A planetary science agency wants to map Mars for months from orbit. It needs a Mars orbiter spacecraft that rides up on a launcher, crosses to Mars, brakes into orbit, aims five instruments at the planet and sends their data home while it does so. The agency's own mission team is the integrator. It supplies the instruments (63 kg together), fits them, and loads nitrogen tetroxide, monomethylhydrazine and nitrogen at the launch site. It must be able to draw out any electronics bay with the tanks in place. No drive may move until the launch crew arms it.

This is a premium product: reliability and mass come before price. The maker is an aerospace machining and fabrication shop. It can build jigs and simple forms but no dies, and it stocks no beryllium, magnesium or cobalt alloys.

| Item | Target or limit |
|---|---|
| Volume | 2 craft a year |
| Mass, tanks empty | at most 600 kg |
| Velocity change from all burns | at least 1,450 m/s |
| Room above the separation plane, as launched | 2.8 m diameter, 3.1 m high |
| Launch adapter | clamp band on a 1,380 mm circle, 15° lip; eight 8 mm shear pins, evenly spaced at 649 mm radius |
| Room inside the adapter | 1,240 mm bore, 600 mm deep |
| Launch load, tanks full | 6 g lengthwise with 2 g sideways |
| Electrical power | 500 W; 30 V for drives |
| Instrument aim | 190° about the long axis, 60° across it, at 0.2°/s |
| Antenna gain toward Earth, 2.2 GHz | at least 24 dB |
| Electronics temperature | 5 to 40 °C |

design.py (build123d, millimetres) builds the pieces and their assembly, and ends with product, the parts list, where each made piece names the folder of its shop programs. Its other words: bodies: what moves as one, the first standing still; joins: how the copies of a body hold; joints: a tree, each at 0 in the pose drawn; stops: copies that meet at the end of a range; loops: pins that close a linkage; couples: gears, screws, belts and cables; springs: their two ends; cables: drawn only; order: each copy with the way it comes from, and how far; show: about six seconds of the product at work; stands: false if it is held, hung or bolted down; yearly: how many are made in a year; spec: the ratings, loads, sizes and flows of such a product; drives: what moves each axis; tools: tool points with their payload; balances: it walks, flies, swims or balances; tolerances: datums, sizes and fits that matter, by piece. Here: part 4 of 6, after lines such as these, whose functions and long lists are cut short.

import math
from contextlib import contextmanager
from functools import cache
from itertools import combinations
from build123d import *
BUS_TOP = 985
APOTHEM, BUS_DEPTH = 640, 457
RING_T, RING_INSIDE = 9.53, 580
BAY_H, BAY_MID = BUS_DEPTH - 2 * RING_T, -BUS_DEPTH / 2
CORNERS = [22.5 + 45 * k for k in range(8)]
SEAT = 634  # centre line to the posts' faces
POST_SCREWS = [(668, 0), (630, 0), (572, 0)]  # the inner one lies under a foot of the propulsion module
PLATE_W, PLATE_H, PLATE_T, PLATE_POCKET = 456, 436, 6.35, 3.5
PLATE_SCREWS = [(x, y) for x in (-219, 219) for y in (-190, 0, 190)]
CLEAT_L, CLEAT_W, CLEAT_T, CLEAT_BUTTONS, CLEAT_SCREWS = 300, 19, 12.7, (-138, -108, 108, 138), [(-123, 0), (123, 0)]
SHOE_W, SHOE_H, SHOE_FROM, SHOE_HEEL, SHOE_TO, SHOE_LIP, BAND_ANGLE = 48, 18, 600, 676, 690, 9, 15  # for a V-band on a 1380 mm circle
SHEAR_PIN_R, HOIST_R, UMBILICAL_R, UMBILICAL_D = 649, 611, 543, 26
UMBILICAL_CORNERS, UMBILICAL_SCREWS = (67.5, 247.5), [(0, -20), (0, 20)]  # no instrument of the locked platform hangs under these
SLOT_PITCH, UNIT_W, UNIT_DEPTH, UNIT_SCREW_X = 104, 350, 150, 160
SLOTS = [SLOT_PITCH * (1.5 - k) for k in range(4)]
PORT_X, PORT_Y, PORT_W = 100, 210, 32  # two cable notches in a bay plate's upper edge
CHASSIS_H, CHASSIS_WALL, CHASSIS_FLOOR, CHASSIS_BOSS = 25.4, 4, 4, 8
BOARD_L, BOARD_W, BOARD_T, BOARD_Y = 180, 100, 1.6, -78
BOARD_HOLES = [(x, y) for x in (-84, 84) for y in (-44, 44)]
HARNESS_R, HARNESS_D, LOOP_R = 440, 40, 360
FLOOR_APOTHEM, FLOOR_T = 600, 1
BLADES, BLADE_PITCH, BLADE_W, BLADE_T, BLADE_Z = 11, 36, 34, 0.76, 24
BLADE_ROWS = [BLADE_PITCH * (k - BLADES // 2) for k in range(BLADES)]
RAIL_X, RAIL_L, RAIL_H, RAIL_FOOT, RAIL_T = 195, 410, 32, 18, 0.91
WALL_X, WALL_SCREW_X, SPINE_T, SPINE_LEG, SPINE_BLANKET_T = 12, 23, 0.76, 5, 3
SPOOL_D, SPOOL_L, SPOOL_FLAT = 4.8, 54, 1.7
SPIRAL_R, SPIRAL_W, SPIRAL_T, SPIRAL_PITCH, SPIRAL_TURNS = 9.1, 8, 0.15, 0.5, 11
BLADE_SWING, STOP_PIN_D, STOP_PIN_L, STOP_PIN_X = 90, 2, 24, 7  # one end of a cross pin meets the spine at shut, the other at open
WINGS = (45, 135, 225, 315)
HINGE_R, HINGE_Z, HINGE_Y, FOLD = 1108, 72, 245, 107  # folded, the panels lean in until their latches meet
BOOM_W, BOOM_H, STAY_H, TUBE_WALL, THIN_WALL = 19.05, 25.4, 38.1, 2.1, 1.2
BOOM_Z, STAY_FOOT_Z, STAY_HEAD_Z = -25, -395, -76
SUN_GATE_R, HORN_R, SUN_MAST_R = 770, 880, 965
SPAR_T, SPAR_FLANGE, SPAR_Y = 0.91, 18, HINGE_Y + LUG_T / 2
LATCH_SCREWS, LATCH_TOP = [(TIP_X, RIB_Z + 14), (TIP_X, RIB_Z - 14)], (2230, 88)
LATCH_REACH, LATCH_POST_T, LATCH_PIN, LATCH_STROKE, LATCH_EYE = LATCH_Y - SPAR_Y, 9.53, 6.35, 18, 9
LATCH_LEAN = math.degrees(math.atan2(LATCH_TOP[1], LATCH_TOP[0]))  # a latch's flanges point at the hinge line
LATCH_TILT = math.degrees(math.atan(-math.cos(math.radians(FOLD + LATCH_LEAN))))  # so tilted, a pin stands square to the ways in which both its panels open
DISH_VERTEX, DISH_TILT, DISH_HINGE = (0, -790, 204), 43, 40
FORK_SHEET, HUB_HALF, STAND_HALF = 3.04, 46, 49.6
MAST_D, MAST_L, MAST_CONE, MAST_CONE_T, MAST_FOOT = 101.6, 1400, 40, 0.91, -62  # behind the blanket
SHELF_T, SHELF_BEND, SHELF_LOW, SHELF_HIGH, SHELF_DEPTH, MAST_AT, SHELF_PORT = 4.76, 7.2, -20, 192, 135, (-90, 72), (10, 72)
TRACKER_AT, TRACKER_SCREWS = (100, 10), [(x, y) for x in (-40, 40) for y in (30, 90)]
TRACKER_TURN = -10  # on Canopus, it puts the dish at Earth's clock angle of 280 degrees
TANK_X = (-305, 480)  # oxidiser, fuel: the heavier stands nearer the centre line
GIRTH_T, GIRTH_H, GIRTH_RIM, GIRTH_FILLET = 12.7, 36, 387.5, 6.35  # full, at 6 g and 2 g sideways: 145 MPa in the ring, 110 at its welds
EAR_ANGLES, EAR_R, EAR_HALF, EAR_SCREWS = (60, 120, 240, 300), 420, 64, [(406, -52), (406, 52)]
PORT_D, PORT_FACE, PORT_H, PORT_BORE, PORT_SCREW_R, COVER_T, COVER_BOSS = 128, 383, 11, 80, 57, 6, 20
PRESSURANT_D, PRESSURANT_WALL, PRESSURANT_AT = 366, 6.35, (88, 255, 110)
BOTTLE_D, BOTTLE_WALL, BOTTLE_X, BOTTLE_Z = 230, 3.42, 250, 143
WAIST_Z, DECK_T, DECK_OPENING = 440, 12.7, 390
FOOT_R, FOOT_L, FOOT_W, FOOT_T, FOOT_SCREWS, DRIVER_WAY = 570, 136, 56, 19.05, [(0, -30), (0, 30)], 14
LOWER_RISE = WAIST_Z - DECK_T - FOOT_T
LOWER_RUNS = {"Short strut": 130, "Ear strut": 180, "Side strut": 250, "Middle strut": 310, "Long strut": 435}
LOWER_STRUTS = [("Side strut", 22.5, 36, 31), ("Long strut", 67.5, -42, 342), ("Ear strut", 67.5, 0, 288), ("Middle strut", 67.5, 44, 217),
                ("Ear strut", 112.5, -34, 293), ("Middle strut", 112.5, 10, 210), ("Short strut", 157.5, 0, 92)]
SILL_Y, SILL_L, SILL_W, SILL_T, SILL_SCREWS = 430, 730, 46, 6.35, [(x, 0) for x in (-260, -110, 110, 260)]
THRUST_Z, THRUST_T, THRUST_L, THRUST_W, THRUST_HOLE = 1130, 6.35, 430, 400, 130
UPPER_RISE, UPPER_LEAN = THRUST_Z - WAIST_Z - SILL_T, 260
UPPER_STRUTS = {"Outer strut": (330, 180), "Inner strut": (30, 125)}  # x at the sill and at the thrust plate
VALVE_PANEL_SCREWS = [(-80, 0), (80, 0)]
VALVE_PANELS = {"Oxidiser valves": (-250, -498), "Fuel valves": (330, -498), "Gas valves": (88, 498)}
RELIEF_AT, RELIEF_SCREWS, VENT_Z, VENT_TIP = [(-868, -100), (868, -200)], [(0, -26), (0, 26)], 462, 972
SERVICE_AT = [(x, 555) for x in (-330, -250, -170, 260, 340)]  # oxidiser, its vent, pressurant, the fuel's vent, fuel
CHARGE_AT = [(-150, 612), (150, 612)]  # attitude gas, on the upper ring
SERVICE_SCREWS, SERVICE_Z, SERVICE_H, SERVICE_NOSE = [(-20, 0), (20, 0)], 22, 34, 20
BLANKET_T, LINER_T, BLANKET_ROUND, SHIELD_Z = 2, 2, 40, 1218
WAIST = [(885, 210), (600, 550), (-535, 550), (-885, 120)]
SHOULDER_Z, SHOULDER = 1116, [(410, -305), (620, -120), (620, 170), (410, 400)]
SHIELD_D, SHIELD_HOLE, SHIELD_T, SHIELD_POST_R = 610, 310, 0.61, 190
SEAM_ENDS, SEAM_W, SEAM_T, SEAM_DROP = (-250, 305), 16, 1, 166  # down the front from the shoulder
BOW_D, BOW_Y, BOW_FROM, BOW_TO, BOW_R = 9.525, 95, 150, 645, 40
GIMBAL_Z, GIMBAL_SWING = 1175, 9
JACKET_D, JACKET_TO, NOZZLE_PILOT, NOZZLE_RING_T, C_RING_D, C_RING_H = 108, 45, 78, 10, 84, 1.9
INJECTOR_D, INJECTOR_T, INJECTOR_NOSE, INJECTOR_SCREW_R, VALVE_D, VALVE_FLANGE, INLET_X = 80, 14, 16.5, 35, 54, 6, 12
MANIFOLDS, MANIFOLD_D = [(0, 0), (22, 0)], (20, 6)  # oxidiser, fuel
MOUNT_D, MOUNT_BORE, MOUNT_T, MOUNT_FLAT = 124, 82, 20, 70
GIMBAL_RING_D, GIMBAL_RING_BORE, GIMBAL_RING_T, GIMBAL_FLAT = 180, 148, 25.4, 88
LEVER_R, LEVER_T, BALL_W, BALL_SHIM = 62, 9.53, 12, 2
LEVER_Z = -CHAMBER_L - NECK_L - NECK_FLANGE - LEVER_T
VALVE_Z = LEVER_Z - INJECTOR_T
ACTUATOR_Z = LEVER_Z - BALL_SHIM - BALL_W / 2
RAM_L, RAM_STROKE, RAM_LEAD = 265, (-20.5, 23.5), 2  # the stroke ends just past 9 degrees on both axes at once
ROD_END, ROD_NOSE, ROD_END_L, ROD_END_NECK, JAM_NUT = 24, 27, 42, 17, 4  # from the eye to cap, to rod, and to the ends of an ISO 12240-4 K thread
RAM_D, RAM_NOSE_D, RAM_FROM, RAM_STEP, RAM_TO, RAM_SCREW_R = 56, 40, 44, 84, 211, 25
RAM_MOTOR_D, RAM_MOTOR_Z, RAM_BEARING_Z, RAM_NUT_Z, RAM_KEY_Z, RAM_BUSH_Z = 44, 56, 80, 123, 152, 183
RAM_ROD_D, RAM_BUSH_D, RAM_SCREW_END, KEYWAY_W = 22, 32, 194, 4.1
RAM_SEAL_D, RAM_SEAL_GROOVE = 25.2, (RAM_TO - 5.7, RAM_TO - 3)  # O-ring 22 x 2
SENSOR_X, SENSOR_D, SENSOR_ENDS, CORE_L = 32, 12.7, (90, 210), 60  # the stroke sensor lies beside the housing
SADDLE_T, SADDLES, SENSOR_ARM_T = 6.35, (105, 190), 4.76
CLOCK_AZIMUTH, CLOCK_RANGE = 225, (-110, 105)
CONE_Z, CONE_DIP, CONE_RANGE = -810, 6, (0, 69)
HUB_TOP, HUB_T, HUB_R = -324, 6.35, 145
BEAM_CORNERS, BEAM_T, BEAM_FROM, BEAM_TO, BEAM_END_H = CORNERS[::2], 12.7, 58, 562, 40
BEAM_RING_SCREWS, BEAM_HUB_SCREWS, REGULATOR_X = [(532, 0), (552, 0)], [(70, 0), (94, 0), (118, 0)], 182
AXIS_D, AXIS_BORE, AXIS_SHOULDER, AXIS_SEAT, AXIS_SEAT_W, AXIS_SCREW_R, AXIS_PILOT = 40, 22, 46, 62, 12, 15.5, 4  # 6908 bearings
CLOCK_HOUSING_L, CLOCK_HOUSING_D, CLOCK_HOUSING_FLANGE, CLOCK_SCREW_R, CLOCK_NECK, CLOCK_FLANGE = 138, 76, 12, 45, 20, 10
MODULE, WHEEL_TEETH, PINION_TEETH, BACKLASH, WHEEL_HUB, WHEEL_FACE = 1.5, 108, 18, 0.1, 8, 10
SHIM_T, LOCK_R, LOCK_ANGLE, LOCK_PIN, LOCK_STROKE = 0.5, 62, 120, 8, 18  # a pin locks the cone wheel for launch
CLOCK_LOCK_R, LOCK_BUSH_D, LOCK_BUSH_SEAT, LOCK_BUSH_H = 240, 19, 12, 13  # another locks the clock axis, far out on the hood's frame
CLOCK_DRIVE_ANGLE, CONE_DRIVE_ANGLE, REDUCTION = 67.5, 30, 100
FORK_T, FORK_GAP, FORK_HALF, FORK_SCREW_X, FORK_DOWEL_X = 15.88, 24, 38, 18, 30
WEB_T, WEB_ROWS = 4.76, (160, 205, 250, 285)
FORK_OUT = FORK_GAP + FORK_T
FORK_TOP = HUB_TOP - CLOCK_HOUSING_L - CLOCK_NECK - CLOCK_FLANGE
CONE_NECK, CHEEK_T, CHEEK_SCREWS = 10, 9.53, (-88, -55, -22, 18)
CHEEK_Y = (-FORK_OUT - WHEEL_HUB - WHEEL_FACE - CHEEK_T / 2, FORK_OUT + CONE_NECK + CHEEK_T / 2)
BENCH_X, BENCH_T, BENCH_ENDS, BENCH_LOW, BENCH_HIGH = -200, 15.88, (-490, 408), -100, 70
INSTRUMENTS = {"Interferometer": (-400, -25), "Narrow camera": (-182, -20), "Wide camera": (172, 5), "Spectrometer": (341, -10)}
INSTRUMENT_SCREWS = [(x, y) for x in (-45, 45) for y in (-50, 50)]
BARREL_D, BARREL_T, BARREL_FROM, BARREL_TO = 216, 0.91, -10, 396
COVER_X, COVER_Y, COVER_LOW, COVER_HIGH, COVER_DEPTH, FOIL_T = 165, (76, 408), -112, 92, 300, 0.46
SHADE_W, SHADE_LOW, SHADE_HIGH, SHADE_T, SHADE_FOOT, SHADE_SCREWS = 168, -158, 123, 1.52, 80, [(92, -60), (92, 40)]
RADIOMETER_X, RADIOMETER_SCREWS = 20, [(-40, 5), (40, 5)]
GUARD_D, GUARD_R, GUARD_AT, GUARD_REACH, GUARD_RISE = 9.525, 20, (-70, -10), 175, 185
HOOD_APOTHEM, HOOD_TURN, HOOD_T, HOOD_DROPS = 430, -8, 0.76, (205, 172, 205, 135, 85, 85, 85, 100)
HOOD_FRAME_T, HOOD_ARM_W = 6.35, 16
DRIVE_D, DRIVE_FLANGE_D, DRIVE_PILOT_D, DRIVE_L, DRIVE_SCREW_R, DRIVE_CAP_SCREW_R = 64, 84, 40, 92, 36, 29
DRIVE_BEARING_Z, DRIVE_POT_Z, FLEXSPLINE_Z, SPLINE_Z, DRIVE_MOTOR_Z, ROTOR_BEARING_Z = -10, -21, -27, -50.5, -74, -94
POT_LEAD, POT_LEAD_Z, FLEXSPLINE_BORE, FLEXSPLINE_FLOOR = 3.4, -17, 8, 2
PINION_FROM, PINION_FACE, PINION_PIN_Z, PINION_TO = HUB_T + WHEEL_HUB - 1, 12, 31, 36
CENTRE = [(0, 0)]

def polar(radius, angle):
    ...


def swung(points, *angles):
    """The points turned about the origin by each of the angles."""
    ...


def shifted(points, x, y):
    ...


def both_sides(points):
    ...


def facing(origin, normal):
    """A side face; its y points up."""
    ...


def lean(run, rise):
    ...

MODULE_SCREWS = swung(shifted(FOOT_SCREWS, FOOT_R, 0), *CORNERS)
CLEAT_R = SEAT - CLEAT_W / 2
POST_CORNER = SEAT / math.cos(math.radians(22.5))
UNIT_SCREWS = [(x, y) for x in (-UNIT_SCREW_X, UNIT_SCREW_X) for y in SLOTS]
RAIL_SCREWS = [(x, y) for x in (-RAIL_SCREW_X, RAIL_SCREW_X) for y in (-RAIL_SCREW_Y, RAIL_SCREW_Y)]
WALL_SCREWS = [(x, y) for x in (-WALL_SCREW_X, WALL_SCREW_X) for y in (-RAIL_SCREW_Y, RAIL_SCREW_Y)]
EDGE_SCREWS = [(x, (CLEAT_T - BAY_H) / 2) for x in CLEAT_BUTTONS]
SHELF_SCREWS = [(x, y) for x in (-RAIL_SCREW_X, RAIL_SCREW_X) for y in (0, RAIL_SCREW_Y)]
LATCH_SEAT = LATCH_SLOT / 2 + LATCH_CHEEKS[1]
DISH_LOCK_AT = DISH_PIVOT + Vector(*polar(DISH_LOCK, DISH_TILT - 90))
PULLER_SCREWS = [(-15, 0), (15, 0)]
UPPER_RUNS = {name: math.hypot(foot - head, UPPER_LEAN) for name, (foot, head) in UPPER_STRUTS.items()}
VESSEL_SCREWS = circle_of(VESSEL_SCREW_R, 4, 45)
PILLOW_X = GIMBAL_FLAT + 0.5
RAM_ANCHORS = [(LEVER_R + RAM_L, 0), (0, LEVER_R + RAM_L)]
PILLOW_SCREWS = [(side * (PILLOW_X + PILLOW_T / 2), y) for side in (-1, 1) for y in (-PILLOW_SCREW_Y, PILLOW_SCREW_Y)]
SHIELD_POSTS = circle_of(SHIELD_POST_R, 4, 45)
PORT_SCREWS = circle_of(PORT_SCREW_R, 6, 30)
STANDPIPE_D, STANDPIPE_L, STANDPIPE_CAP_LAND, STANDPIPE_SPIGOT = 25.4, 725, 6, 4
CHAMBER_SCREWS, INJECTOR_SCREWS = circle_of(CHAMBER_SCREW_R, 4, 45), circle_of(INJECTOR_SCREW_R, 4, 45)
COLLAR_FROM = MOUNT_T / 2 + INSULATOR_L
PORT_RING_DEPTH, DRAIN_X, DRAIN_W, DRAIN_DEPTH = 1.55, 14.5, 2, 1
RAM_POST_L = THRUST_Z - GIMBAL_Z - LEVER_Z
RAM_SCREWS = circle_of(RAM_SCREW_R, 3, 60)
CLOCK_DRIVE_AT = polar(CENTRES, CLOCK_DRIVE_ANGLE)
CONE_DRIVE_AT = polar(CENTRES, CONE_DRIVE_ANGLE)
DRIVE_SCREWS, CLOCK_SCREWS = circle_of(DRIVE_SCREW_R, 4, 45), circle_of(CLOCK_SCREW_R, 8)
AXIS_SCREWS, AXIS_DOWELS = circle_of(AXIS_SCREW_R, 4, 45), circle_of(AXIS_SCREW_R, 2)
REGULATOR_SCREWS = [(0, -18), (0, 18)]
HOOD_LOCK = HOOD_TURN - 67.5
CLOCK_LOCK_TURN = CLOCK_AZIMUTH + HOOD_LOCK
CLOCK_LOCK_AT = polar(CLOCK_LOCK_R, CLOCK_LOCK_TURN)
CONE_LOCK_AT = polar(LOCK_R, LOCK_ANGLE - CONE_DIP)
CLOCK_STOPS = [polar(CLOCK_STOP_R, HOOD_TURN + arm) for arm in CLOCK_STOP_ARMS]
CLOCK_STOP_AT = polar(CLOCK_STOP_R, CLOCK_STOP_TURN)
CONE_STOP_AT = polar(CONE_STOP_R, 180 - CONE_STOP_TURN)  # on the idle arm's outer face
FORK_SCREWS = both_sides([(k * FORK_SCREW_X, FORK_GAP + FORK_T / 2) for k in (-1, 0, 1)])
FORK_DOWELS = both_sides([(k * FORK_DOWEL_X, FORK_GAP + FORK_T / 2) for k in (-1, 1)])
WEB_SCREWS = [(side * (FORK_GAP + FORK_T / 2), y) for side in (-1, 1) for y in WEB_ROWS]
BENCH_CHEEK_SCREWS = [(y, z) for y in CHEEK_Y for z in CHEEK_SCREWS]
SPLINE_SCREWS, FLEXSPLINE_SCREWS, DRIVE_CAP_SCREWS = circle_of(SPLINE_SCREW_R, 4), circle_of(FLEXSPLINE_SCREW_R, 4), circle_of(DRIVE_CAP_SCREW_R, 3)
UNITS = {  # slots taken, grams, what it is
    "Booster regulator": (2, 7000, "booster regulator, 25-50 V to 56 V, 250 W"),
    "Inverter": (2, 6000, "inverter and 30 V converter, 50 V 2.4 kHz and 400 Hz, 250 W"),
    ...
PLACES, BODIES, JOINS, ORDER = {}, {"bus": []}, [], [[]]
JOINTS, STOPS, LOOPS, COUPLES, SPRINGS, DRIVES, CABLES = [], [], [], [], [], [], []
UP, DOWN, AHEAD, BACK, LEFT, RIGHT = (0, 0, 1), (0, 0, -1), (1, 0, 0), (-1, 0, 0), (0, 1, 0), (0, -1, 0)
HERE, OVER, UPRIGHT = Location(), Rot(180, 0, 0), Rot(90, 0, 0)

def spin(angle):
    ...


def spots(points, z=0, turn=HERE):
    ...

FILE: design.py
class Site:
    """A place in the craft, on one of its bodies."""

    def __init__(self, place, body="bus"):
        self.place, self.body = place, body

    def __mul__(self, spot):
        return Site(self.place * spot, self.body)

    def on(self, body):
        return Site(self.place, body)

    def point(self, x=0, y=0, z=0):
        return [round(v, 4) for v in (self.place * Pos(x, y, z)).position]

    def way(self, way=UP):
        return [round(v, 6) for v in (self.place * Pos(*way)).position - self.place.position]

    def copy(self, piece, spot=HERE):
        PLACES.setdefault(piece, []).append(self.place * spot)
        BODIES.setdefault(self.body, []).append(name := f"{piece}-{len(PLACES[piece])}")
        return name

    def step(self, names, way=UP, travel=60, path=None, **words):
        move = {"path": [self.way(leg) for leg in path]} if path else {"from": self.way(way), "travel": travel}
        ORDER[-1].append({"put": names, **move, **words})

    def put(self, piece, spot=HERE, way=UP, travel=60, join=None, **words):
        """Puts a copy, or one at each of several spots; join: (how, copies that it is joined to)."""
        names = [self.copy(piece, s) for s in (spot if isinstance(spot, list) else [spot])]
        self.step(names, way, travel, **words)
        for name in names if join else ():
            JOINS.extend([name, other, join[0]] for other in join[1:])
        return names if isinstance(spot, list) else names[0]

    def screws(self, piece, points, z, down=False, travel=45):
        """Screws or nuts that bear on z, from above or from below. A screw without a lock nut or lock wire takes thread locker."""
        return self.put(piece, spots(points, z, OVER if down else HERE), DOWN if down else UP, travel)

    def pair(self, fixed, moving, body, spot=HERE, way=UP, travel=60, join=None, **words):
        """A bought unit: its fixed part on this body, its moving part on another."""
        names = [self.copy(fixed, spot), self.on(body).copy(moving, spot)]
        self.step(names, way, travel, **words)
        if join:
            JOINS.append([names[0], join[1], join[0]])
        return names

    def bearing(self, code, z, body, housing, way=UP, travel=60):
        return self.pair(f"Bearing {code} outer", f"Bearing {code} inner", body, Pos(0, 0, z), way, travel, ("press", housing))[1]

    @contextmanager
    def group(self, name, way=UP, travel=300, **words):
        """What is put in here is built aside, and then comes from this way."""
        ORDER.append([])
        yield
        inner = ORDER.pop()
        ORDER[-1].append({"group": name, "steps": inner})
        self.step([f"@{name}"], way, travel, **words)

    def joint(self, name, kind, moves, axis=UP, **words):
        JOINTS.append({"name": name, "type": kind, "on": self.body, "moves": moves, "at": self.point(), "axis": self.way(axis), **words})


def join(name, how, *others):
    JOINS.extend([name, other, how] for other in others)


def leaning(foot, heading, run, rise):
    """Stands a mitred tube on its foot, leaning toward that azimuth."""
    return Pos(*foot) * spin(heading) * Rot(0, lean(run, rise), 0)


BUS = Site(Pos(0, 0, BUS_TOP))
HUB = BUS * Pos(0, 0, HUB_TOP)
CLOCK = (BUS * spin(CLOCK_AZIMUTH)).on("clock")
CONE_AXIS = CLOCK * Pos(0, 0, CONE_Z) * UPRIGHT
CONE = (CONE_AXIS * spin(-CONE_DIP)).on("cone")
BENCH = CONE * Pos(BENCH_X, 0, 0) * Rot(0, 90, 0)
CLOCK_DRIVE = HUB * Pos(*CLOCK_DRIVE_AT, -HUB_T) * spin(CLOCK_DRIVE_ANGLE)
CONE_DRIVE = CONE_AXIS * Pos(*CONE_DRIVE_AT, FORK_OUT - HUB_T) * spin(CONE_DRIVE_ANGLE)
CLOCK_LOCK = BUS * Pos(*CLOCK_LOCK_AT, RING_T - BUS_DEPTH) * spin(CLOCK_LOCK_TURN)
CONE_LOCK = CONE_AXIS * Pos(*CONE_LOCK_AT, FORK_GAP) * spin(90) * OVER
GIMBAL = BUS * Pos(0, 0, GIMBAL_Z)
ENGINE = GIMBAL.on("engine")
RAMS = [GIMBAL * spin(angle) * Pos(LEVER_R + RAM_L, 0, ACTUATOR_Z) * Location(facing((0, 0, 0), BACK)) for angle in (90, 0)]
TANKS = [BUS * Pos(x, 0, WAIST_Z + GIRTH_T / 2) for x in TANK_X]
DISH = (BUS * Pos(*DISH_VERTEX) * Rot(DISH_TILT, 0, 0)).on("dish")
BAYS = {  # from the top slot down
    180: ["Booster regulator", "Booster regulator"], 225: ["Power board", "Inverter", "Drive board"], 270: ["Drive board", "Gyro unit", "Sequencer"],
    315: ["Drive board", "Command unit", "Telemetry unit"], 0: ["Pyro unit", "Tape recorder"], 45: ["Amplifier", "Amplifier", "Radio"],
    90: ["Camera electronics", "Data unit"], 135: ["Battery"]}
LOUVRED, TRACKER_BAY = (225, 270, 315, 180, 45, 135), 0


def bay(azimuth):
    """On the posts' faces: y up, z outward."""
    return BUS * spin(azimuth) * Location(facing((SEAT, 0, BAY_MID), AHEAD))


def wing(azimuth):
    return BUS * spin(azimuth)


def panel(azimuth):
    return (wing(azimuth) * Pos(HINGE_R, 0, HINGE_Z)).on(f"panel {WINGS.index(azimuth) + 1}")


def latch(azimuth, side):
    """On a latch post's outer face."""
    return panel(azimuth) * Location(facing((LATCH_TOP[0], side * SPAR_Y, LATCH_TOP[1]), (0, side, 0))) * spin(-side * LATCH_LEAN)


def latch_puller(azimuth):
    """On the thick cheek of a panel's fork; x points away from the post."""
    return latch(azimuth, -1) * UPRIGHT * Pos(0, LATCH_REACH) * spin(-LATCH_TILT) * Location(facing((LATCH_SEAT, 0, 0), AHEAD))


def scan_drive(site, axis, wheel_turn):
    """One enclosed actuator: stepping motor, strain wave reducer, fine potentiometer and pinion. Gives its pinion."""
    ratio = WHEEL_TEETH / PINION_TEETH
    out = (site * spin(180 + 180 / PINION_TEETH - wheel_turn * ratio)).on(f"{axis} pinion")
    fast = site.on(f"{axis} rotor")
    housing = site.put("Drive housing")
    rings = [site.bearing("6001", DRIVE_BEARING_Z + z, out.body, housing) for z in (0, 8)]
    _, wiper = site.pair("Fine track", "Fine wiper", out.body, HERE, DOWN, 110, ("glue", housing))
    shaft = out.put("Output shaft", way=DOWN, travel=140, join=("press", *rings))
    join(wiper, "glue", shaft)
    cup = out.put("Flexspline", way=DOWN, travel=100)
    out.screws("Screw M3x8", FLEXSPLINE_SCREWS, FLEXSPLINE_Z - FLEXSPLINE_FLOOR, down=True, travel=90)
    site.put("Circular spline", way=DOWN)
    site.screws("Screw M3x12", SPLINE_SCREWS, SPLINE_Z, down=True, travel=60)
    stator = site.put("Step stator", way=DOWN, join=("glue", housing))
    with site.group(f"{axis} rotor", DOWN, 70):
        cap = site.put("Drive cap")
        site.put("O ring 48", Pos(0, 0, -DRIVE_L + 3.85), travel=20)
        with site.group(f"{axis} rotor shaft", travel=30):  # its bearings are pressed on by their inner rings, then into the cap by a sleeve on the outer ones
            spindle = fast.put("Rotor shaft")
            join(spindle, "press", *[site.bearing("688", ROTOR_BEARING_Z + z, fast.body, cap, DOWN, 20) for z in (5, 0)])
        rotor = fast.put("Step rotor", join=("glue", spindle))
        generator = fast.put("Wave generator", join=("glue", spindle))
    site.screws("Screw M3x12", DRIVE_CAP_SCREWS, -DRIVE_L - 6, down=True)
    pinion = out.put("Scan pinion")
    out.put("Dowel 3x20", Pos(-10, 0, PINION_PIN_Z) * Rot(0, 90, 0), AHEAD, 30, ("press", pinion, shaft))
    site.joint(out.body, "hinge", out.body)
    site.joint(fast.body, "hinge", fast.body)
    COUPLES.append({"follows": fast.body, "drive": out.body, "ratio": -REDUCTION, "between": [generator, cup], "unit": True})
    # 0.12 N m x 100 x 6 at 60% efficiency
    DRIVES.append({"joint": axis, "by": [stator, rotor], "rated": 40, "peak": 50, "speed": 0.25, "brake": False})
    return pinion


def pin_puller(site, name, unit, screw, stroke, newtons, path=None, travel=45):
    """Gives its pin."""
    case, pin = site.pair(f"{unit} case", f"{unit} pin", f"{name} pin", path=path)
    site.screws(screw, PULLER_SCREWS, 5, travel=travel)
    site.joint(name, "slide", f"{name} pin", range=sorted((0, stroke)))
    DRIVES.append({"joint": name, "by": [case, pin], "rated": newtons, "peak": newtons, "speed": 500, "brake": False})
    return pin


def mesh(axis, pinion, wheel, sense):
    COUPLES.append({"follows": f"{axis} pinion", "drive": axis, "ratio": sense * WHEEL_TEETH / PINION_TEETH, "between": [pinion, wheel]})


def build_frame():
    """Frame, separation feet, platform support, clock bearing and attitude gas. Gives what the clock shaft meets."""
    bottom = -BUS_DEPTH + RING_T
    lower = BUS.put("Lower ring", Pos(0, 0, -BUS_DEPTH))
    BUS.put("Post", [spin(a) * Pos(POST_CORNER, 0, BAY_MID) for a in CORNERS])
    BUS.screws("Sunk screw", swung(POST_SCREWS[2:], *CORNERS), -BUS_DEPTH, down=True)
    BUS.put("Separation foot", [spin(a) * Pos(0, 0, -BUS_DEPTH - SHOE_H) * UPRIGHT for a in CORNERS], DOWN)
    BUS.screws("Foot screw", swung(POST_SCREWS[:2], *CORNERS), -BUS_DEPTH - SHOE_H, down=True)
    BUS.put("Ring cleat", [spin(a) * Pos(CLEAT_R, 0, bottom) * spin(90) for a in BAYS])
    BUS.screws("Button M5x20", swung([(CLEAT_R, x) for x, _ in CLEAT_SCREWS], *BAYS), -BUS_DEPTH, down=True)
    BUS.put("Umbilical socket", [spin(a) * Pos(UMBILICAL_R, 0, bottom) for a in UMBILICAL_CORNERS])
    BUS.screws("Screw M4x12", swung(shifted(UMBILICAL_SCREWS, UMBILICAL_R, 0), *UMBILICAL_CORNERS), bottom + 4)
    beams = BUS.put("Platform beam", [spin(a) * Pos(0, 0, bottom) * UPRIGHT for a in BEAM_CORNERS], travel=460)
    BUS.screws("Screw M5x20", swung(BEAM_RING_SCREWS, *BEAM_CORNERS), -BUS_DEPTH, down=True)
    with BUS.group("hub tie", DOWN, 60):
        tie = BUS.put("Hub tie", Pos(0, 0, -BUS_DEPTH))
        BUS.put("Dowel 6x24", Pos(*CLOCK_STOP_AT, bottom) * OVER, DOWN, 30, ("press", tie))
    BUS.screws("Sunk screw", swung(BEAM_HUB_SCREWS, *BEAM_CORNERS), -BUS_DEPTH, down=True)
    pin_puller(CLOCK_LOCK, "clock release", "Lock", "Screw M4x12", LOCK_STROKE, 1000)
    with HUB.group("platform hub", travel=480):
        HUB.put("Platform hub", Pos(0, 0, -HUB_T))
        housing = HUB.put("Clock housing", way=DOWN)
        HUB.screws("Screw M5x16", CLOCK_SCREWS, 0)
        upper_rings = [HUB.bearing("6908", -k * AXIS_SEAT_W, "clock", housing) for k in (2, 1)]
        lower_rings = [HUB.bearing("6908", k * AXIS_SEAT_W - CLOCK_HOUSING_L, "clock", housing, DOWN) for k in (1, 0)]
        _, wiper = (HUB * Pos(0, 0, -CLOCK_HOUSING_L) * OVER).pair("Coarse track", "Coarse wiper", "clock", join=("glue", housing))
        with CLOCK_DRIVE.group("clock drive", DOWN, 180):
            pinion = scan_drive(CLOCK_DRIVE, "clock", CLOCK_AZIMUTH - CLOCK_DRIVE_ANGLE)
        CLOCK_DRIVE.screws("Screw M4x12", DRIVE_SCREWS, HUB_T)
        for side in (HUB, HUB * spin(180)):
            side.put("Gas regulator", Pos(REGULATOR_X, 0, -HUB_T), DOWN)
            side.screws("Screw M5x16", shifted(REGULATOR_SCREWS, REGULATOR_X, 0), 0)
            side.put("Attitude bottle", Pos(BOTTLE_X, 0, 0) * OVER)
            side.screws("Screw M6x16", shifted(VESSEL_SCREWS, BOTTLE_X, 0), -HUB_T, down=True)
    HUB.screws("Screw M6x20", swung(BEAM_HUB_SCREWS, *BEAM_CORNERS), 0)
    BUS.put("Ring harness", Pos(0, 0, bottom + BEAM_END_H + HARNESS_D / 2), travel=460, join=("glue", *beams))
    with BUS.group("upper ring", travel=100):
        upper = BUS.put("Upper ring", Pos(0, 0, -RING_T))
        BUS.put("Ring harness", Pos(0, 0, -RING_T - HARNESS_D / 2), DOWN, join=("glue", upper))
    BUS.screws("Sunk screw", swung(POST_SCREWS, *CORNERS), 0)
    liner = BUS.put("Floor liner", Pos(0, 0, -BUS_DEPTH - LINER_T), DOWN, join=("glue", lower))
    BUS.put("Floor blanket", Pos(0, 0, -BUS_DEPTH - LINER_T - FLOOR_T), DOWN, join=("sew", liner))
    return upper, upper_rings, lower_rings, wiper, pinion


def build_platform(upper_rings, lower_rings, clock_wiper, clock_pinion):
    """Clock shaft, fork, cone drive, bench and instruments."""
    shaft_site, outer = CLOCK * Pos(0, 0, HUB_TOP), CONE_AXIS * Pos(0, 0, FORK_OUT)
    idle, end = CONE_AXIS * Pos(0, 0, -FORK_OUT) * Rot(0, 180, 0), CONE * Pos(0, 0, FORK_OUT)
    wheel_top, far = WHEEL_HUB + WHEEL_FACE, -2 * FORK_OUT - CONE_NECK
    with CLOCK.group("scan head", DOWN, 250):
        drive_arm = outer.put("Drive arm")
        rings = [outer.bearing("6908", -AXIS_SEAT_W, "cone", drive_arm)]
        with CONE_DRIVE.group("cone drive", DOWN, 100):
            pinion = scan_drive(CONE_DRIVE, "cone", -CONE_DIP - CONE_DRIVE_ANGLE)
        CONE_DRIVE.screws("Screw M4x12", DRIVE_SCREWS, HUB_T)
        clock_shaft = shaft_site.put("Clock shaft")
        with idle.group("idle arm", travel=60):
            idle_arm = idle.put("Idle arm")
            rings.append(idle.bearing("6908", -AXIS_SEAT_W, "cone", idle_arm))
            idle.put("Dowel 10x35", Pos(*CONE_STOP_AT, -FORK_T), travel=30, join=("press", idle_arm))
            _, wiper = idle.pair("Coarse track", "Coarse wiper", "cone", join=("glue", idle_arm))
        for at in FORK_DOWELS:
            CLOCK.put("Dowel 5x25", Pos(*at, FORK_TOP - 9), join=("press", idle_arm if at[1] > 0 else drive_arm))
        front = CLOCK * Location(facing((FORK_HALF, 0, CONE_Z), AHEAD))
        front.put("Fork web", travel=150)
        front.screws("Screw M5x16", WEB_SCREWS, WEB_T)
        roof = CLOCK * Pos(0, 0, FORK_TOP + CLOCK_FLANGE + HOOD_T)
        hood = roof.put("Platform hood", Pos(0, 0, -HOOD_T), travel=400)
        with roof.group("hood frame", travel=200):
            frame = roof.put("Hood frame", join=("glue", hood))
            roof.put("Dowel 6x18", spots(CLOCK_STOPS), travel=20, join=("press", frame))
        roof.put("Lock bush", Pos(*polar(CLOCK_LOCK_R, HOOD_LOCK), HOOD_FRAME_T), travel=20, join=("press", frame))
        roof.screws("Button M6x35", FORK_SCREWS, HOOD_FRAME_T)
        shaft = end.put("Cone shaft", way=DOWN, travel=120, join=("press", rings[1]))
        join(shaft, "glue", rings[0], wiper)
        end.put("Dowel 5x35", spots(AXIS_DOWELS, AXIS_PILOT - 11.5), travel=30, join=("press", shaft))
        end.put("Dowel 5x20", spots(AXIS_DOWELS, far - 9), DOWN, 30, ("press", shaft))
        end.put("Shim", travel=30)
        with end.group("cone wheel", travel=60):
            wheel = end.put("Scan wheel")
            end.put("Wheel bush", Pos(*polar(LOCK_R, LOCK_ANGLE), WHEEL_HUB), travel=20, join=("press", wheel))
        mesh("cone", pinion, wheel, 1)
        CONE.put("Platform cheek", Pos(0, 0, -CHEEK_Y[0]))
        end.screws("Screw M4x35", AXIS_SCREWS, wheel_top + CHEEK_T)
        CONE.put("Platform cheek", Pos(0, 0, -CHEEK_Y[1]), DOWN)
        end.screws("Screw M4x20", AXIS_SCREWS, far - CHEEK_T, down=True)
        shaft_site.put("Dowel 5x25", spots(AXIS_DOWELS, AXIS_PILOT - 11.5), travel=30, join=("press", clock_shaft))
    join(clock_shaft, "press", *lower_rings)
    join(clock_shaft, "glue", *upper_rings, clock_wiper)
    shaft_site.put("Shim", travel=400)
    mesh("clock", clock_pinion, shaft_site.put("Scan wheel", travel=400), -1)
    shaft_site.screws("Screw M4x25", AXIS_SCREWS, wheel_top)
    # A live cone lock takes the same way into the finished platform, after the axis is tested
    pin_puller(CONE_LOCK, "cone release", "Lock", "Screw M4x12", LOCK_STROKE, 1000, [(0, 0, 30.5), (0, -80, 0), (-300, 0, 0)], 80)

    BENCH.put("Platform bench", way=DOWN, travel=500)
    BENCH.screws("Screw M5x30", BENCH_CHEEK_SCREWS, -BENCH_T, down=True)
    fitted = {}
    for name, at in INSTRUMENTS.items():
        fitted[name] = BENCH.put(name, Pos(*at), RIGHT, 300)
        BENCH.screws("Screw M5x25", shifted(INSTRUMENT_SCREWS, *at), -BENCH_T, down=True)
    camera = BENCH * Pos(*INSTRUMENTS["Narrow camera"], -BENCH_X)
    barrel = camera.put("Camera barrel", Pos(0, 0, BARREL_FROM) * spin(90), travel=450, join=("glue", fitted["Narrow camera"]))
    camera.put("Camera rim", Pos(0, 0, BARREL_TO), join=("glue", barrel))
    BENCH.put("Instrument cover", Pos(0, 0, COVER_X - BENCH_X), path=[(0, 0, 160), (0, -200, 0)], join=("glue", fitted["Spectrometer"]))
    side = BENCH * Pos(COVER_Y[1], 0, -BENCH_X)
    flank = side * Rot(0, 90, 0)
    flank.put("Sun shade", travel=100)
    flank.screws("Button M4x10", [(-x, z) for x, z in SHADE_SCREWS], SHADE_T)
    side.put("Radiometer", Pos(0, 0, RADIOMETER_X), AHEAD, 150)
    flank.screws("Screw M4x16", [(-x - RADIOMETER_X, z) for x, z in RADIOMETER_SCREWS], 6)
    side.put("Blanket guard", Pos(0, GUARD_AT[1], GUARD_AT[0]), AHEAD, 150, ("glue", fitted["Spectrometer"]))
    (BUS * Pos(0, 0, HUB_TOP)).joint("clock", "hinge", "clock", range=CLOCK_RANGE, after={"clock release": LOCK_STROKE})
    CONE_AXIS.joint("cone", "hinge", "cone", DOWN, range=CONE_RANGE, after={"cone release": LOCK_STROKE})


def gimbal_actuator(site, k):
    """A torque motor straight on a ball screw, with its stroke sensor, sealed."""
    case, rod, screw = (site.on(f"actuator {k} {part}") for part in ("case", "rod", "screw"))
    with site.on("bus").group(f"actuator {k}", RIGHT, 200):
        housing = case.put("Actuator housing")
        rings = [case.bearing("608", RAM_BEARING_Z + z, screw.body, housing, DOWN, 80) for z in (7, 0)]
        case.put("Circlip", way=DOWN, travel=50)
        nut, spindle = rod.pair("Ball nut", "Ball screw", screw.body, travel=180)
        join(spindle, "press", *rings)
        stator, rotor = case.pair("Torque stator", "Torque rotor", screw.body, way=DOWN, join=("glue", housing))
        join(rotor, "glue", spindle)
        ram = rod.put("Actuator rod", travel=110, join=("glue", nut))
        case.put("Dowel 4x10", Pos(RAM_ROD_D / 2 - 1.6, 0, RAM_KEY_Z) * Rot(0, 90, 0), AHEAD, 25, ("press", housing))
        with case.group(f"actuator {k} bush", travel=80):
            case.put("Actuator bush", join=("press", housing))
            case.put("O ring 22", Pos(0, 0, sum(RAM_SEAL_GROOVE) / 2), travel=20)
        with case.group(f"actuator {k} cap", DOWN, 30):
            case.put("Actuator cap")
            case.put("O ring 40", Pos(0, 0, RAM_FROM + 3.85), travel=20)
        case.screws("Screw M3x12", RAM_SCREWS, RAM_FROM - 6, down=True)
        saddles = [case.put("Sensor saddle", Pos(0, 0, z), travel=160, join=("glue", housing)) for z in SADDLES]
        join(case.pair("Stroke sensor", "Stroke core", rod.body, Pos(SENSOR_X, 0, 0), travel=160)[0], "glue", *saddles)
        rod.put("Sensor arm", Pos(0, 0, RAM_L - ROD_NOSE), travel=20)
        rod.screws("Nut M4", [(SENSOR_X, 0)], RAM_L - ROD_NOSE + SENSOR_ARM_T, travel=15)
        for part, spot, face, body in ((case, HERE, ROD_END, "bus"), (rod, Pos(0, 0, RAM_L) * Rot(0, 180, 0), ROD_NOSE - SENSOR_ARM_T, "engine")):
            eye = part * spot
            with eye.group(f"{part.body} end", DOWN, 30):
                eye.step([eye.copy("Rod end"), eye.on(body).copy("Rod end ball", UPRIGHT)])
                eye.put("Jam nut", Pos(0, 0, face - JAM_NUT), travel=30)
            eye.on(body).put("Ball shim", Pos(0, BALL_W / 2 + BALL_SHIM, 0) * UPRIGHT, LEFT, 10)
    for z, body in ((0, "bus"), (RAM_L, "engine")):
        pin = site.on(body) * Pos(0, -BALL_W / 2, z) * UPRIGHT
        pin.put("Ball shim", travel=20)
        pin.screws("Shoulder screw 8x16", CENTRE, BALL_SHIM)
    site.joint(f"actuator {k} swivel", "ball", case.body, range=[-12, 12])
    case.joint(f"actuator {k}", "slide", rod.body, range=RAM_STROKE)
    case.joint(screw.body, "hinge", screw.body)
    LOOPS.append({"between": [rod.body, "engine"], "at": site.point(z=RAM_L), "axis": site.way(LEFT), "type": "ball"})
    COUPLES.append({"follows": screw.body, "drive": f"actuator {k}", "ratio": -360 / RAM_LEAD, "between": [spindle, nut], "unit": True})
    # 0.1 N m on a lead of 2 mm, at 85% efficiency
    DRIVES.append({"joint": f"actuator {k}", "by": [stator, rotor], "rated": 260, "peak": 500, "speed": 35, "brake": False})


def build_thrust_frame():
    """The upper truss, with gimbal, engine and actuators."""
    sill_top, plate_top = WAIST_Z + SILL_T, THRUST_Z + THRUST_T
    plate = BUS.put("Thrust plate", Pos(0, 0, THRUST_Z))
    for side in (-1, 1):
        struts = [BUS.put(name, leaning((hand * foot, side * SILL_Y, sill_top), math.degrees(math.atan2(-side * UPPER_LEAN, hand * (head - foot))), UPPER_RUNS[name], UPPER_RISE),
                          DOWN, 30, ("weld", plate)) for name, (foot, head) in UPPER_STRUTS.items() for hand in (-1, 1)]
        BUS.put("Truss sill", Pos(0, side * SILL_Y, WAIST_Z), DOWN, 30, ("weld", *struts))
    BUS.put("Blanket bow", [spin(a) * Pos(0, 0, THRUST_Z - BOW_D / 2) for a in (0, 180)], DOWN, 20, ("weld", plate))
    for angle in (0, 180):
        pivot = GIMBAL * spin(angle) * Location(facing((PILLOW_X, 0, 0), AHEAD))
        with GIMBAL.group(f"pillow block {angle}", travel=40):
            pivot.pair("Swivel race", "Swivel ball", "gimbal ring", Pos(0, 0, 3.5), join=("press", pivot.put("Pillow block")))
    BUS.screws("Screw M5x16", PILLOW_SCREWS, THRUST_Z, down=True)
    ring = GIMBAL.on("gimbal ring")
    with GIMBAL.group("engine", travel=180):
        with ENGINE.group("chamber"):
            neck = ENGINE.put("Chamber neck")
            ENGINE.put("Chamber", travel=20, join=("braze", neck))
        ENGINE.put("Nozzle seal", Pos(0, 0, JACKET_TO), travel=20)
        with ENGINE.group("nozzle", travel=20):
            ENGINE.put("Nozzle", join=("weld", ENGINE.put("Nozzle ring")))
        ENGINE.put("Engine collar", Pos(0, 0, COLLAR_FROM), DOWN, 220)
        with ENGINE.group("engine mount", DOWN, 170):
            ENGINE.put("Engine mount")
            for face in (ENGINE, ENGINE * OVER):
                face.put("Mount insulator", spots(CHAMBER_SCREWS, MOUNT_T / 2), travel=20)
        ENGINE.screws("Screw M5x75", CHAMBER_SCREWS, -COLLAR_FROM, down=True, travel=190)
        pivots = [GIMBAL * Location(facing((0, side * (MOUNT_FLAT + 4), 0), (0, side, 0))) for side in (-1, 1)]
        with GIMBAL.group("gimbal ring", DOWN, 160):
            hoop = ring.put("Gimbal ring")
            for pivot in pivots:
                pivot.on(ring.body).pair("Swivel race", "Swivel ball", "engine", join=("press", hoop))
        for pivot in pivots:
            pivot.on("engine").screws("Shoulder screw 8x8", CENTRE, 4)
    for side in (-1, 1):
        (ring * Location(facing((side * GIMBAL_FLAT, 0, 0), (side, 0, 0)))).screws("Shoulder screw 8x8", CENTRE, 8)
    head = ENGINE * Pos(0, 0, LEVER_Z)
    head.put("Engine lever", way=DOWN, travel=30)
    with head.group("injector", DOWN, 60):
        head.put("Injector", join=("press", neck))
        head.put("Propellant seal 52", Pos(0, 0, 3.35), travel=20)
    for at, d in zip(MANIFOLDS, MANIFOLD_D):
        head.put(f"Propellant seal {d}", Pos(*at, PORT_RING_DEPTH / 2 - INJECTOR_T), DOWN, 20)
    ENGINE.put("Engine valve", Pos(0, 0, VALVE_Z), DOWN)
    ENGINE.screws("Screw M4x35", INJECTOR_SCREWS, VALVE_Z - VALVE_FLANGE, down=True, travel=120)
    BUS.put("Actuator post", spots(RAM_ANCHORS, THRUST_Z - RAM_POST_L), DOWN)
    BUS.screws("Screw M6x20", RAM_ANCHORS, plate_top)
    for k, site in enumerate(RAMS, 1):
        gimbal_actuator(site, k)
    BUS.put("Shield post", spots(SHIELD_POSTS, plate_top), travel=20)
    BUS.screws("Screw M4x16", SHIELD_POSTS, THRUST_Z, down=True)
    GIMBAL.joint("gimbal 1", "hinge", ring.body, AHEAD, range=[-GIMBAL_SWING, GIMBAL_SWING])
    ring.joint("gimbal 2", "hinge", "engine", LEFT, range=[-GIMBAL_SWING, GIMBAL_SWING])

def build_tank(site, k):
    ends = (site * spin(-90), site * spin(-90) * OVER)
    girth = site.put("Girth ring")
    for end in ends:
        half = end.put("Tank half", travel=20, join=("weld", girth))
        end.put("Tank port", travel=20, join=("weld", half))
    # The bladder is clamped to its standpipe first, and goes in rolled up on it; here it lies in the tank before the pipe comes
    bladder, clamp = site.copy("Bladder"), site.copy("Bladder clamp")
    ORDER[-1] += [{"put": [bladder], "in_place": "opened"}, {"put": [clamp], "in_place": "tied"}]
    for n, end in enumerate(ends):
        cover = end * Pos(0, 0, PORT_FACE) * spin(0 if n else 180)
        with cover.group(f"tank {k} cover {n + 1}", travel=STANDPIPE_L + 40 if n else 30):
            lid = cover.put("Tank cover")
            if n:
                pipe = cover.put("Standpipe", Pos(0, 0, 1 - STANDPIPE_L), DOWN, join=("weld", lid))
                cover.put("Standpipe cap", Pos(0, 0, 1 - STANDPIPE_L) * OVER, DOWN, 20, ("weld", pipe))  # the bead is dressed flush
                join(bladder, "crimp", clamp, pipe)
            cover.put("Propellant seal 76", Pos(0, 0, -4.65), DOWN, 30 + n * STANDPIPE_L)
        cover.screws("Screw M4x12", PORT_SCREWS, COVER_T)


def service_valves(places, z):
    BUS.put("Service valve", spots(places, z))
    BUS.screws("Screw M5x12", [p for at in places for p in shifted(SERVICE_SCREWS, *at)], z + 6)


def build_propulsion(upper_ring):
    """Blanket skirt, the module as a whole, and the blanket over it."""
    skirt = BUS.put("Blanket skirt", travel=60, join=("glue", upper_ring))
    BUS.put("Skirt liner", travel=450, join=("sew", skirt))
    with BUS.group("propulsion module", travel=600):
        deck = BUS.put("Tank deck", Pos(0, 0, WAIST_Z - DECK_T))
        legs = {}
        for side in (-1, 1):
            for name, corner, along, heading in LOWER_STRUTS:
                foot = swung([(FOOT_R, side * along)], side * corner)[0]
                legs.setdefault(side * corner, []).append(BUS.put(name, leaning((*foot, FOOT_T), side * heading, LOWER_RUNS[name], LOWER_RISE), DOWN, 30, ("weld", deck)))
        for corner, struts in legs.items():
            BUS.put("Truss foot", spin(corner) * Pos(FOOT_R, 0, 0), DOWN, 30, ("weld", *struts))
        for at in both_sides([PRESSURANT_AT[:2]]):
            BUS.put("Pressurant sphere", Pos(*at, WAIST_Z - DECK_T), DOWN, 500)
            BUS.screws("Screw M6x25", shifted(VESSEL_SCREWS, *at), WAIST_Z)
        for k, site in enumerate(TANKS, 1):
            with site.group(f"tank {k}", travel=450):
                build_tank(site, k)
            site.screws("Screw M6x25", swung(EAR_SCREWS, *EAR_ANGLES), GIRTH_T / 2)
        for name, at in VALVE_PANELS.items():
            BUS.put(name, Pos(*at, WAIST_Z))
            BUS.screws("Screw M5x12", shifted(VALVE_PANEL_SCREWS, *at), WAIST_Z + 6)
        reliefs = [BUS * Pos(x, y, WAIST_Z) * spin(0 if x > 0 else 180) for x, y in RELIEF_AT]
        valves = [site.put("Relief valve") for site in reliefs]
        for site in reliefs:
            site.screws("Screw M5x12", RELIEF_SCREWS, 6)
        service_valves(SERVICE_AT, WAIST_Z)
        with BUS.group("thrust frame", travel=500):
            build_thrust_frame()
        for side in (-1, 1):
            BUS.screws("Screw M6x16", shifted(SILL_SCREWS, 0, side * SILL_Y), WAIST_Z + SILL_T)
    BUS.screws("Screw M6x20", MODULE_SCREWS, -RING_T, down=True, travel=480)  # through the lower ring, between the bays
    liner = BUS.put("Blanket liner", travel=1100)
    with BUS.group("blanket", travel=1100):
        blanket = BUS.put("Blanket", join=("sew", skirt, liner))
        shoulder_y, waist_y = SHOULDER[0][1], -WAIST[1][1]
        front = BUS * Pos(0, shoulder_y, SHOULDER_Z) * Rot(90 - lean(shoulder_y - waist_y, SHOULDER_Z - WAIST_Z), 0, 0)
        front.put("Seam tape", Pos(0, -SEAM_DROP, BLANKET_ROUND), travel=20, join=("sew", blanket))
    BUS.put("Heat shield", Pos(0, 0, SHIELD_Z), travel=320, join=("glue", blanket))
    BUS.screws("Button M4x10", SHIELD_POSTS, SHIELD_Z + SHIELD_T)
    for site, valve in zip(reliefs, valves):
        site.put("Relief vent", Pos(12, 0, VENT_Z - WAIST_Z) * Rot(0, 90, 0), AHEAD, 100, ("glue", valve))
    service_valves(CHARGE_AT, 0)
    for places, z in ((SERVICE_AT, WAIST_Z), (CHARGE_AT, 0)):
        BUS.put("Service cap", spots(shifted(places, 0, SERVICE_NOSE), z + SERVICE_Z, Rot(-90, 0, 0)), LEFT, 40)


def bushed_rail(site, name, **words):
    with site.group(name, **words):
        rail = site.put("Louvre rail", Pos(RAIL_X, 0, 0))
        site.put("Louvre bush", [Pos(RAIL_X, y, BLADE_Z) * Rot(0, 90, 0) for y in BLADE_ROWS], BACK, 10, ("press", rail))


def build_louvres(site, number):
    axles = [site * Pos(0, y, BLADE_Z) for y in BLADE_ROWS]
    names = [f"louvre {number}-{row}" for row in range(1, BLADES + 1)]
    walls = [site.put("Louvre rail", spin(180) * Pos(WALL_X, 0, 0))]
    spools = [axle.on(name).copy("Louvre spool", Rot(0, -90, 0)) for axle, name in zip(axles, names)]
    site.step(spools, path=[(20, 0, 0), (0, 0, 40)])
    spirals = site.put("Bimetal spiral", [Pos(0, y, BLADE_Z) for y in BLADE_ROWS], path=[(35, 0, 0), (0, 0, 40)])
    walls.append(site.put("Louvre rail", Pos(WALL_X, 0, 0), path=[(20, 0, 0), (0, 0, 40)]))
    site.screws("Button M4x6", WALL_SCREWS, RAIL_T)
    slant = Pos(-STOP_PIN_X, 0, 0) * Rot(BLADE_SWING / 2, 0, 0)
    pins = [axle.on(name).copy("Dowel 2x24", slant * Pos(0, 0, -STOP_PIN_L / 2)) for axle, name in zip(axles, names)]
    (site * slant).step(pins, travel=30)
    JOINS.extend([pin, spool, "press"] for pin, spool in zip(pins, spools))
    for side, turn in (("left", spin(180)), ("right", HERE)):
        blades = [axle.on(name).copy("Louvre blade", turn) for axle, name in zip(axles, names)]
        site.step(blades, travel=40)
        JOINS.extend([blade, spool, "glue"] for blade, spool in zip(blades, spools))
        bushed_rail(site * turn, f"louvre {number} {side} rail", path=[(6, 0, 0), (0, 0, 40)])
    site.screws("Button M4x6", RAIL_SCREWS, RAIL_T)
    spine = site.put("Louvre spine", join=("glue", *walls, *spirals))
    site.put("Spine blanket", Pos(0, 0, BLADE_Z + SPIRAL_R + SPINE_T), join=("glue", spine))
    for axle, name, spiral, pin in zip(axles, names, spirals, pins):
        SPRINGS.append({"copy": spiral, "from": ["bus", axle.point(0, -6, SPIRAL_R)], "to": [name, axle.point(0, 0, SPOOL_FLAT)]})
        axle.joint(name, "hinge", name, AHEAD, range=[0, BLADE_SWING], holds_by="load")
        STOPS.extend({"joint": name, "at": end, "between": [pin, spine]} for end in (0, BLADE_SWING))


def build_bay(azimuth):
    """Units go on the plate's inside, louvres on its outside; the bay then slides in between two posts.
    It slides out again through its outrigger; only a shelf or the horn before it is unscrewed first."""
    site, slot = bay(azimuth), 0
    outside = site * Pos(0, 0, PLATE_T)
    with site.group(f"bay {azimuth}", travel=200):
        plate = site.put("Bay plate")
        site.put("Edge grommet", spots([(-PORT_X, PLATE_H / 2), (PORT_X, PLATE_H / 2)]), travel=20, join=("glue", plate))
        for name in BAYS[azimuth]:
            if name in UNITS:
                site.put(name, Pos(0, SLOTS[slot] - SLOT_PITCH * (UNITS[name][0] - 1) / 2, 0), DOWN)
            else:
                tray = site * Pos(0, SLOTS[slot] - CHASSIS_H / 2, 0) * Rot(0, 180, 0) * Rot(-90, 0, 0)
                with site.group(f"bay {azimuth} slot {slot + 1}", DOWN, 60):
                    chassis = tray.put("Subchassis")
                    if name == "Power board":
                        tray.put("Gap filler", Pos(0, BOARD_Y, 0), join=("glue", chassis))
                    tray.put(name, Pos(0, BOARD_Y, CHASSIS_BOSS))
                    tray.screws("Screw M3x8", shifted(BOARD_HOLES, 0, BOARD_Y), CHASSIS_BOSS + BOARD_T)
            slot += UNITS[name][0] if name in UNITS else 1
        site.screws("Button M5x16", UNIT_SCREWS, PLATE_T)
        if azimuth in LOUVRED:
            build_louvres(outside, LOUVRED.index(azimuth) + 1)
        elif azimuth == TRACKER_BAY:
            outside.put("Bay shield")
            outside.screws("Button M4x6", [p for p in RAIL_SCREWS if p not in SHELF_SCREWS], RAIL_T)
    site.screws("Screw M5x12", PLATE_SCREWS, PLATE_T)
    site.screws("Button M4x12", EDGE_SCREWS, PLATE_T)


SHELF = bay(90) * Pos(0, 0, PLATE_T)
TRACKER_SHELF = bay(TRACKER_BAY) * Pos(0, 0, PLATE_T + RAIL_T)
TRACKER = TRACKER_SHELF * Pos(TRACKER_AT[0], SHELF_LOW + SHELF_T, TRACKER_AT[1]) * Rot(0, TRACKER_TURN, 0)
MAST = SHELF * Pos(MAST_AT[0], MAST_FOOT, MAST_AT[1]) * Rot(-90, 0, 0)
HORN_STRAP = wing(225) * Pos(HORN_R, 0, BOOM_Z - BOOM_H / 2)
PULLER = BUS * Location(facing((STAND_HALF, *tuple(DISH_LOCK_AT)[:2]), AHEAD))


def build_rear_bay():
    shelf = SHELF.put("Antenna shelf")
    SHELF.screws("Button M4x10", SHELF_SCREWS, SHELF_T)
    (SHELF * Pos(0, SHELF_LOW, 0) * UPRIGHT).put("Grommet", Pos(*SHELF_PORT), travel=20, join=("press", shelf))
    with MAST.group("low-gain antenna", travel=400):  # a waveguide, open at its top
        mast = MAST.put("Mast", join=("glue", shelf))
        MAST.put("Mast cone", Pos(0, 0, MAST_L), join=("weld", mast))
    MAST.put("Mast launcher", way=DOWN, travel=100, join=("glue", mast))


def build_tracker():
    TRACKER_SHELF.put("Tracker shelf")
    TRACKER_SHELF.screws("Button M4x12", SHELF_SCREWS, SHELF_T)
    TRACKER.put("Star tracker", travel=150)
    (TRACKER * Pos(0, -SHELF_T, 0) * UPRIGHT).screws("Screw M5x16", TRACKER_SCREWS, 0)


def across(site, y, z):
    """A pin through the dish's stand, head to the left."""
    return site * Location(facing((-STAND_HALF, y, z), AHEAD))
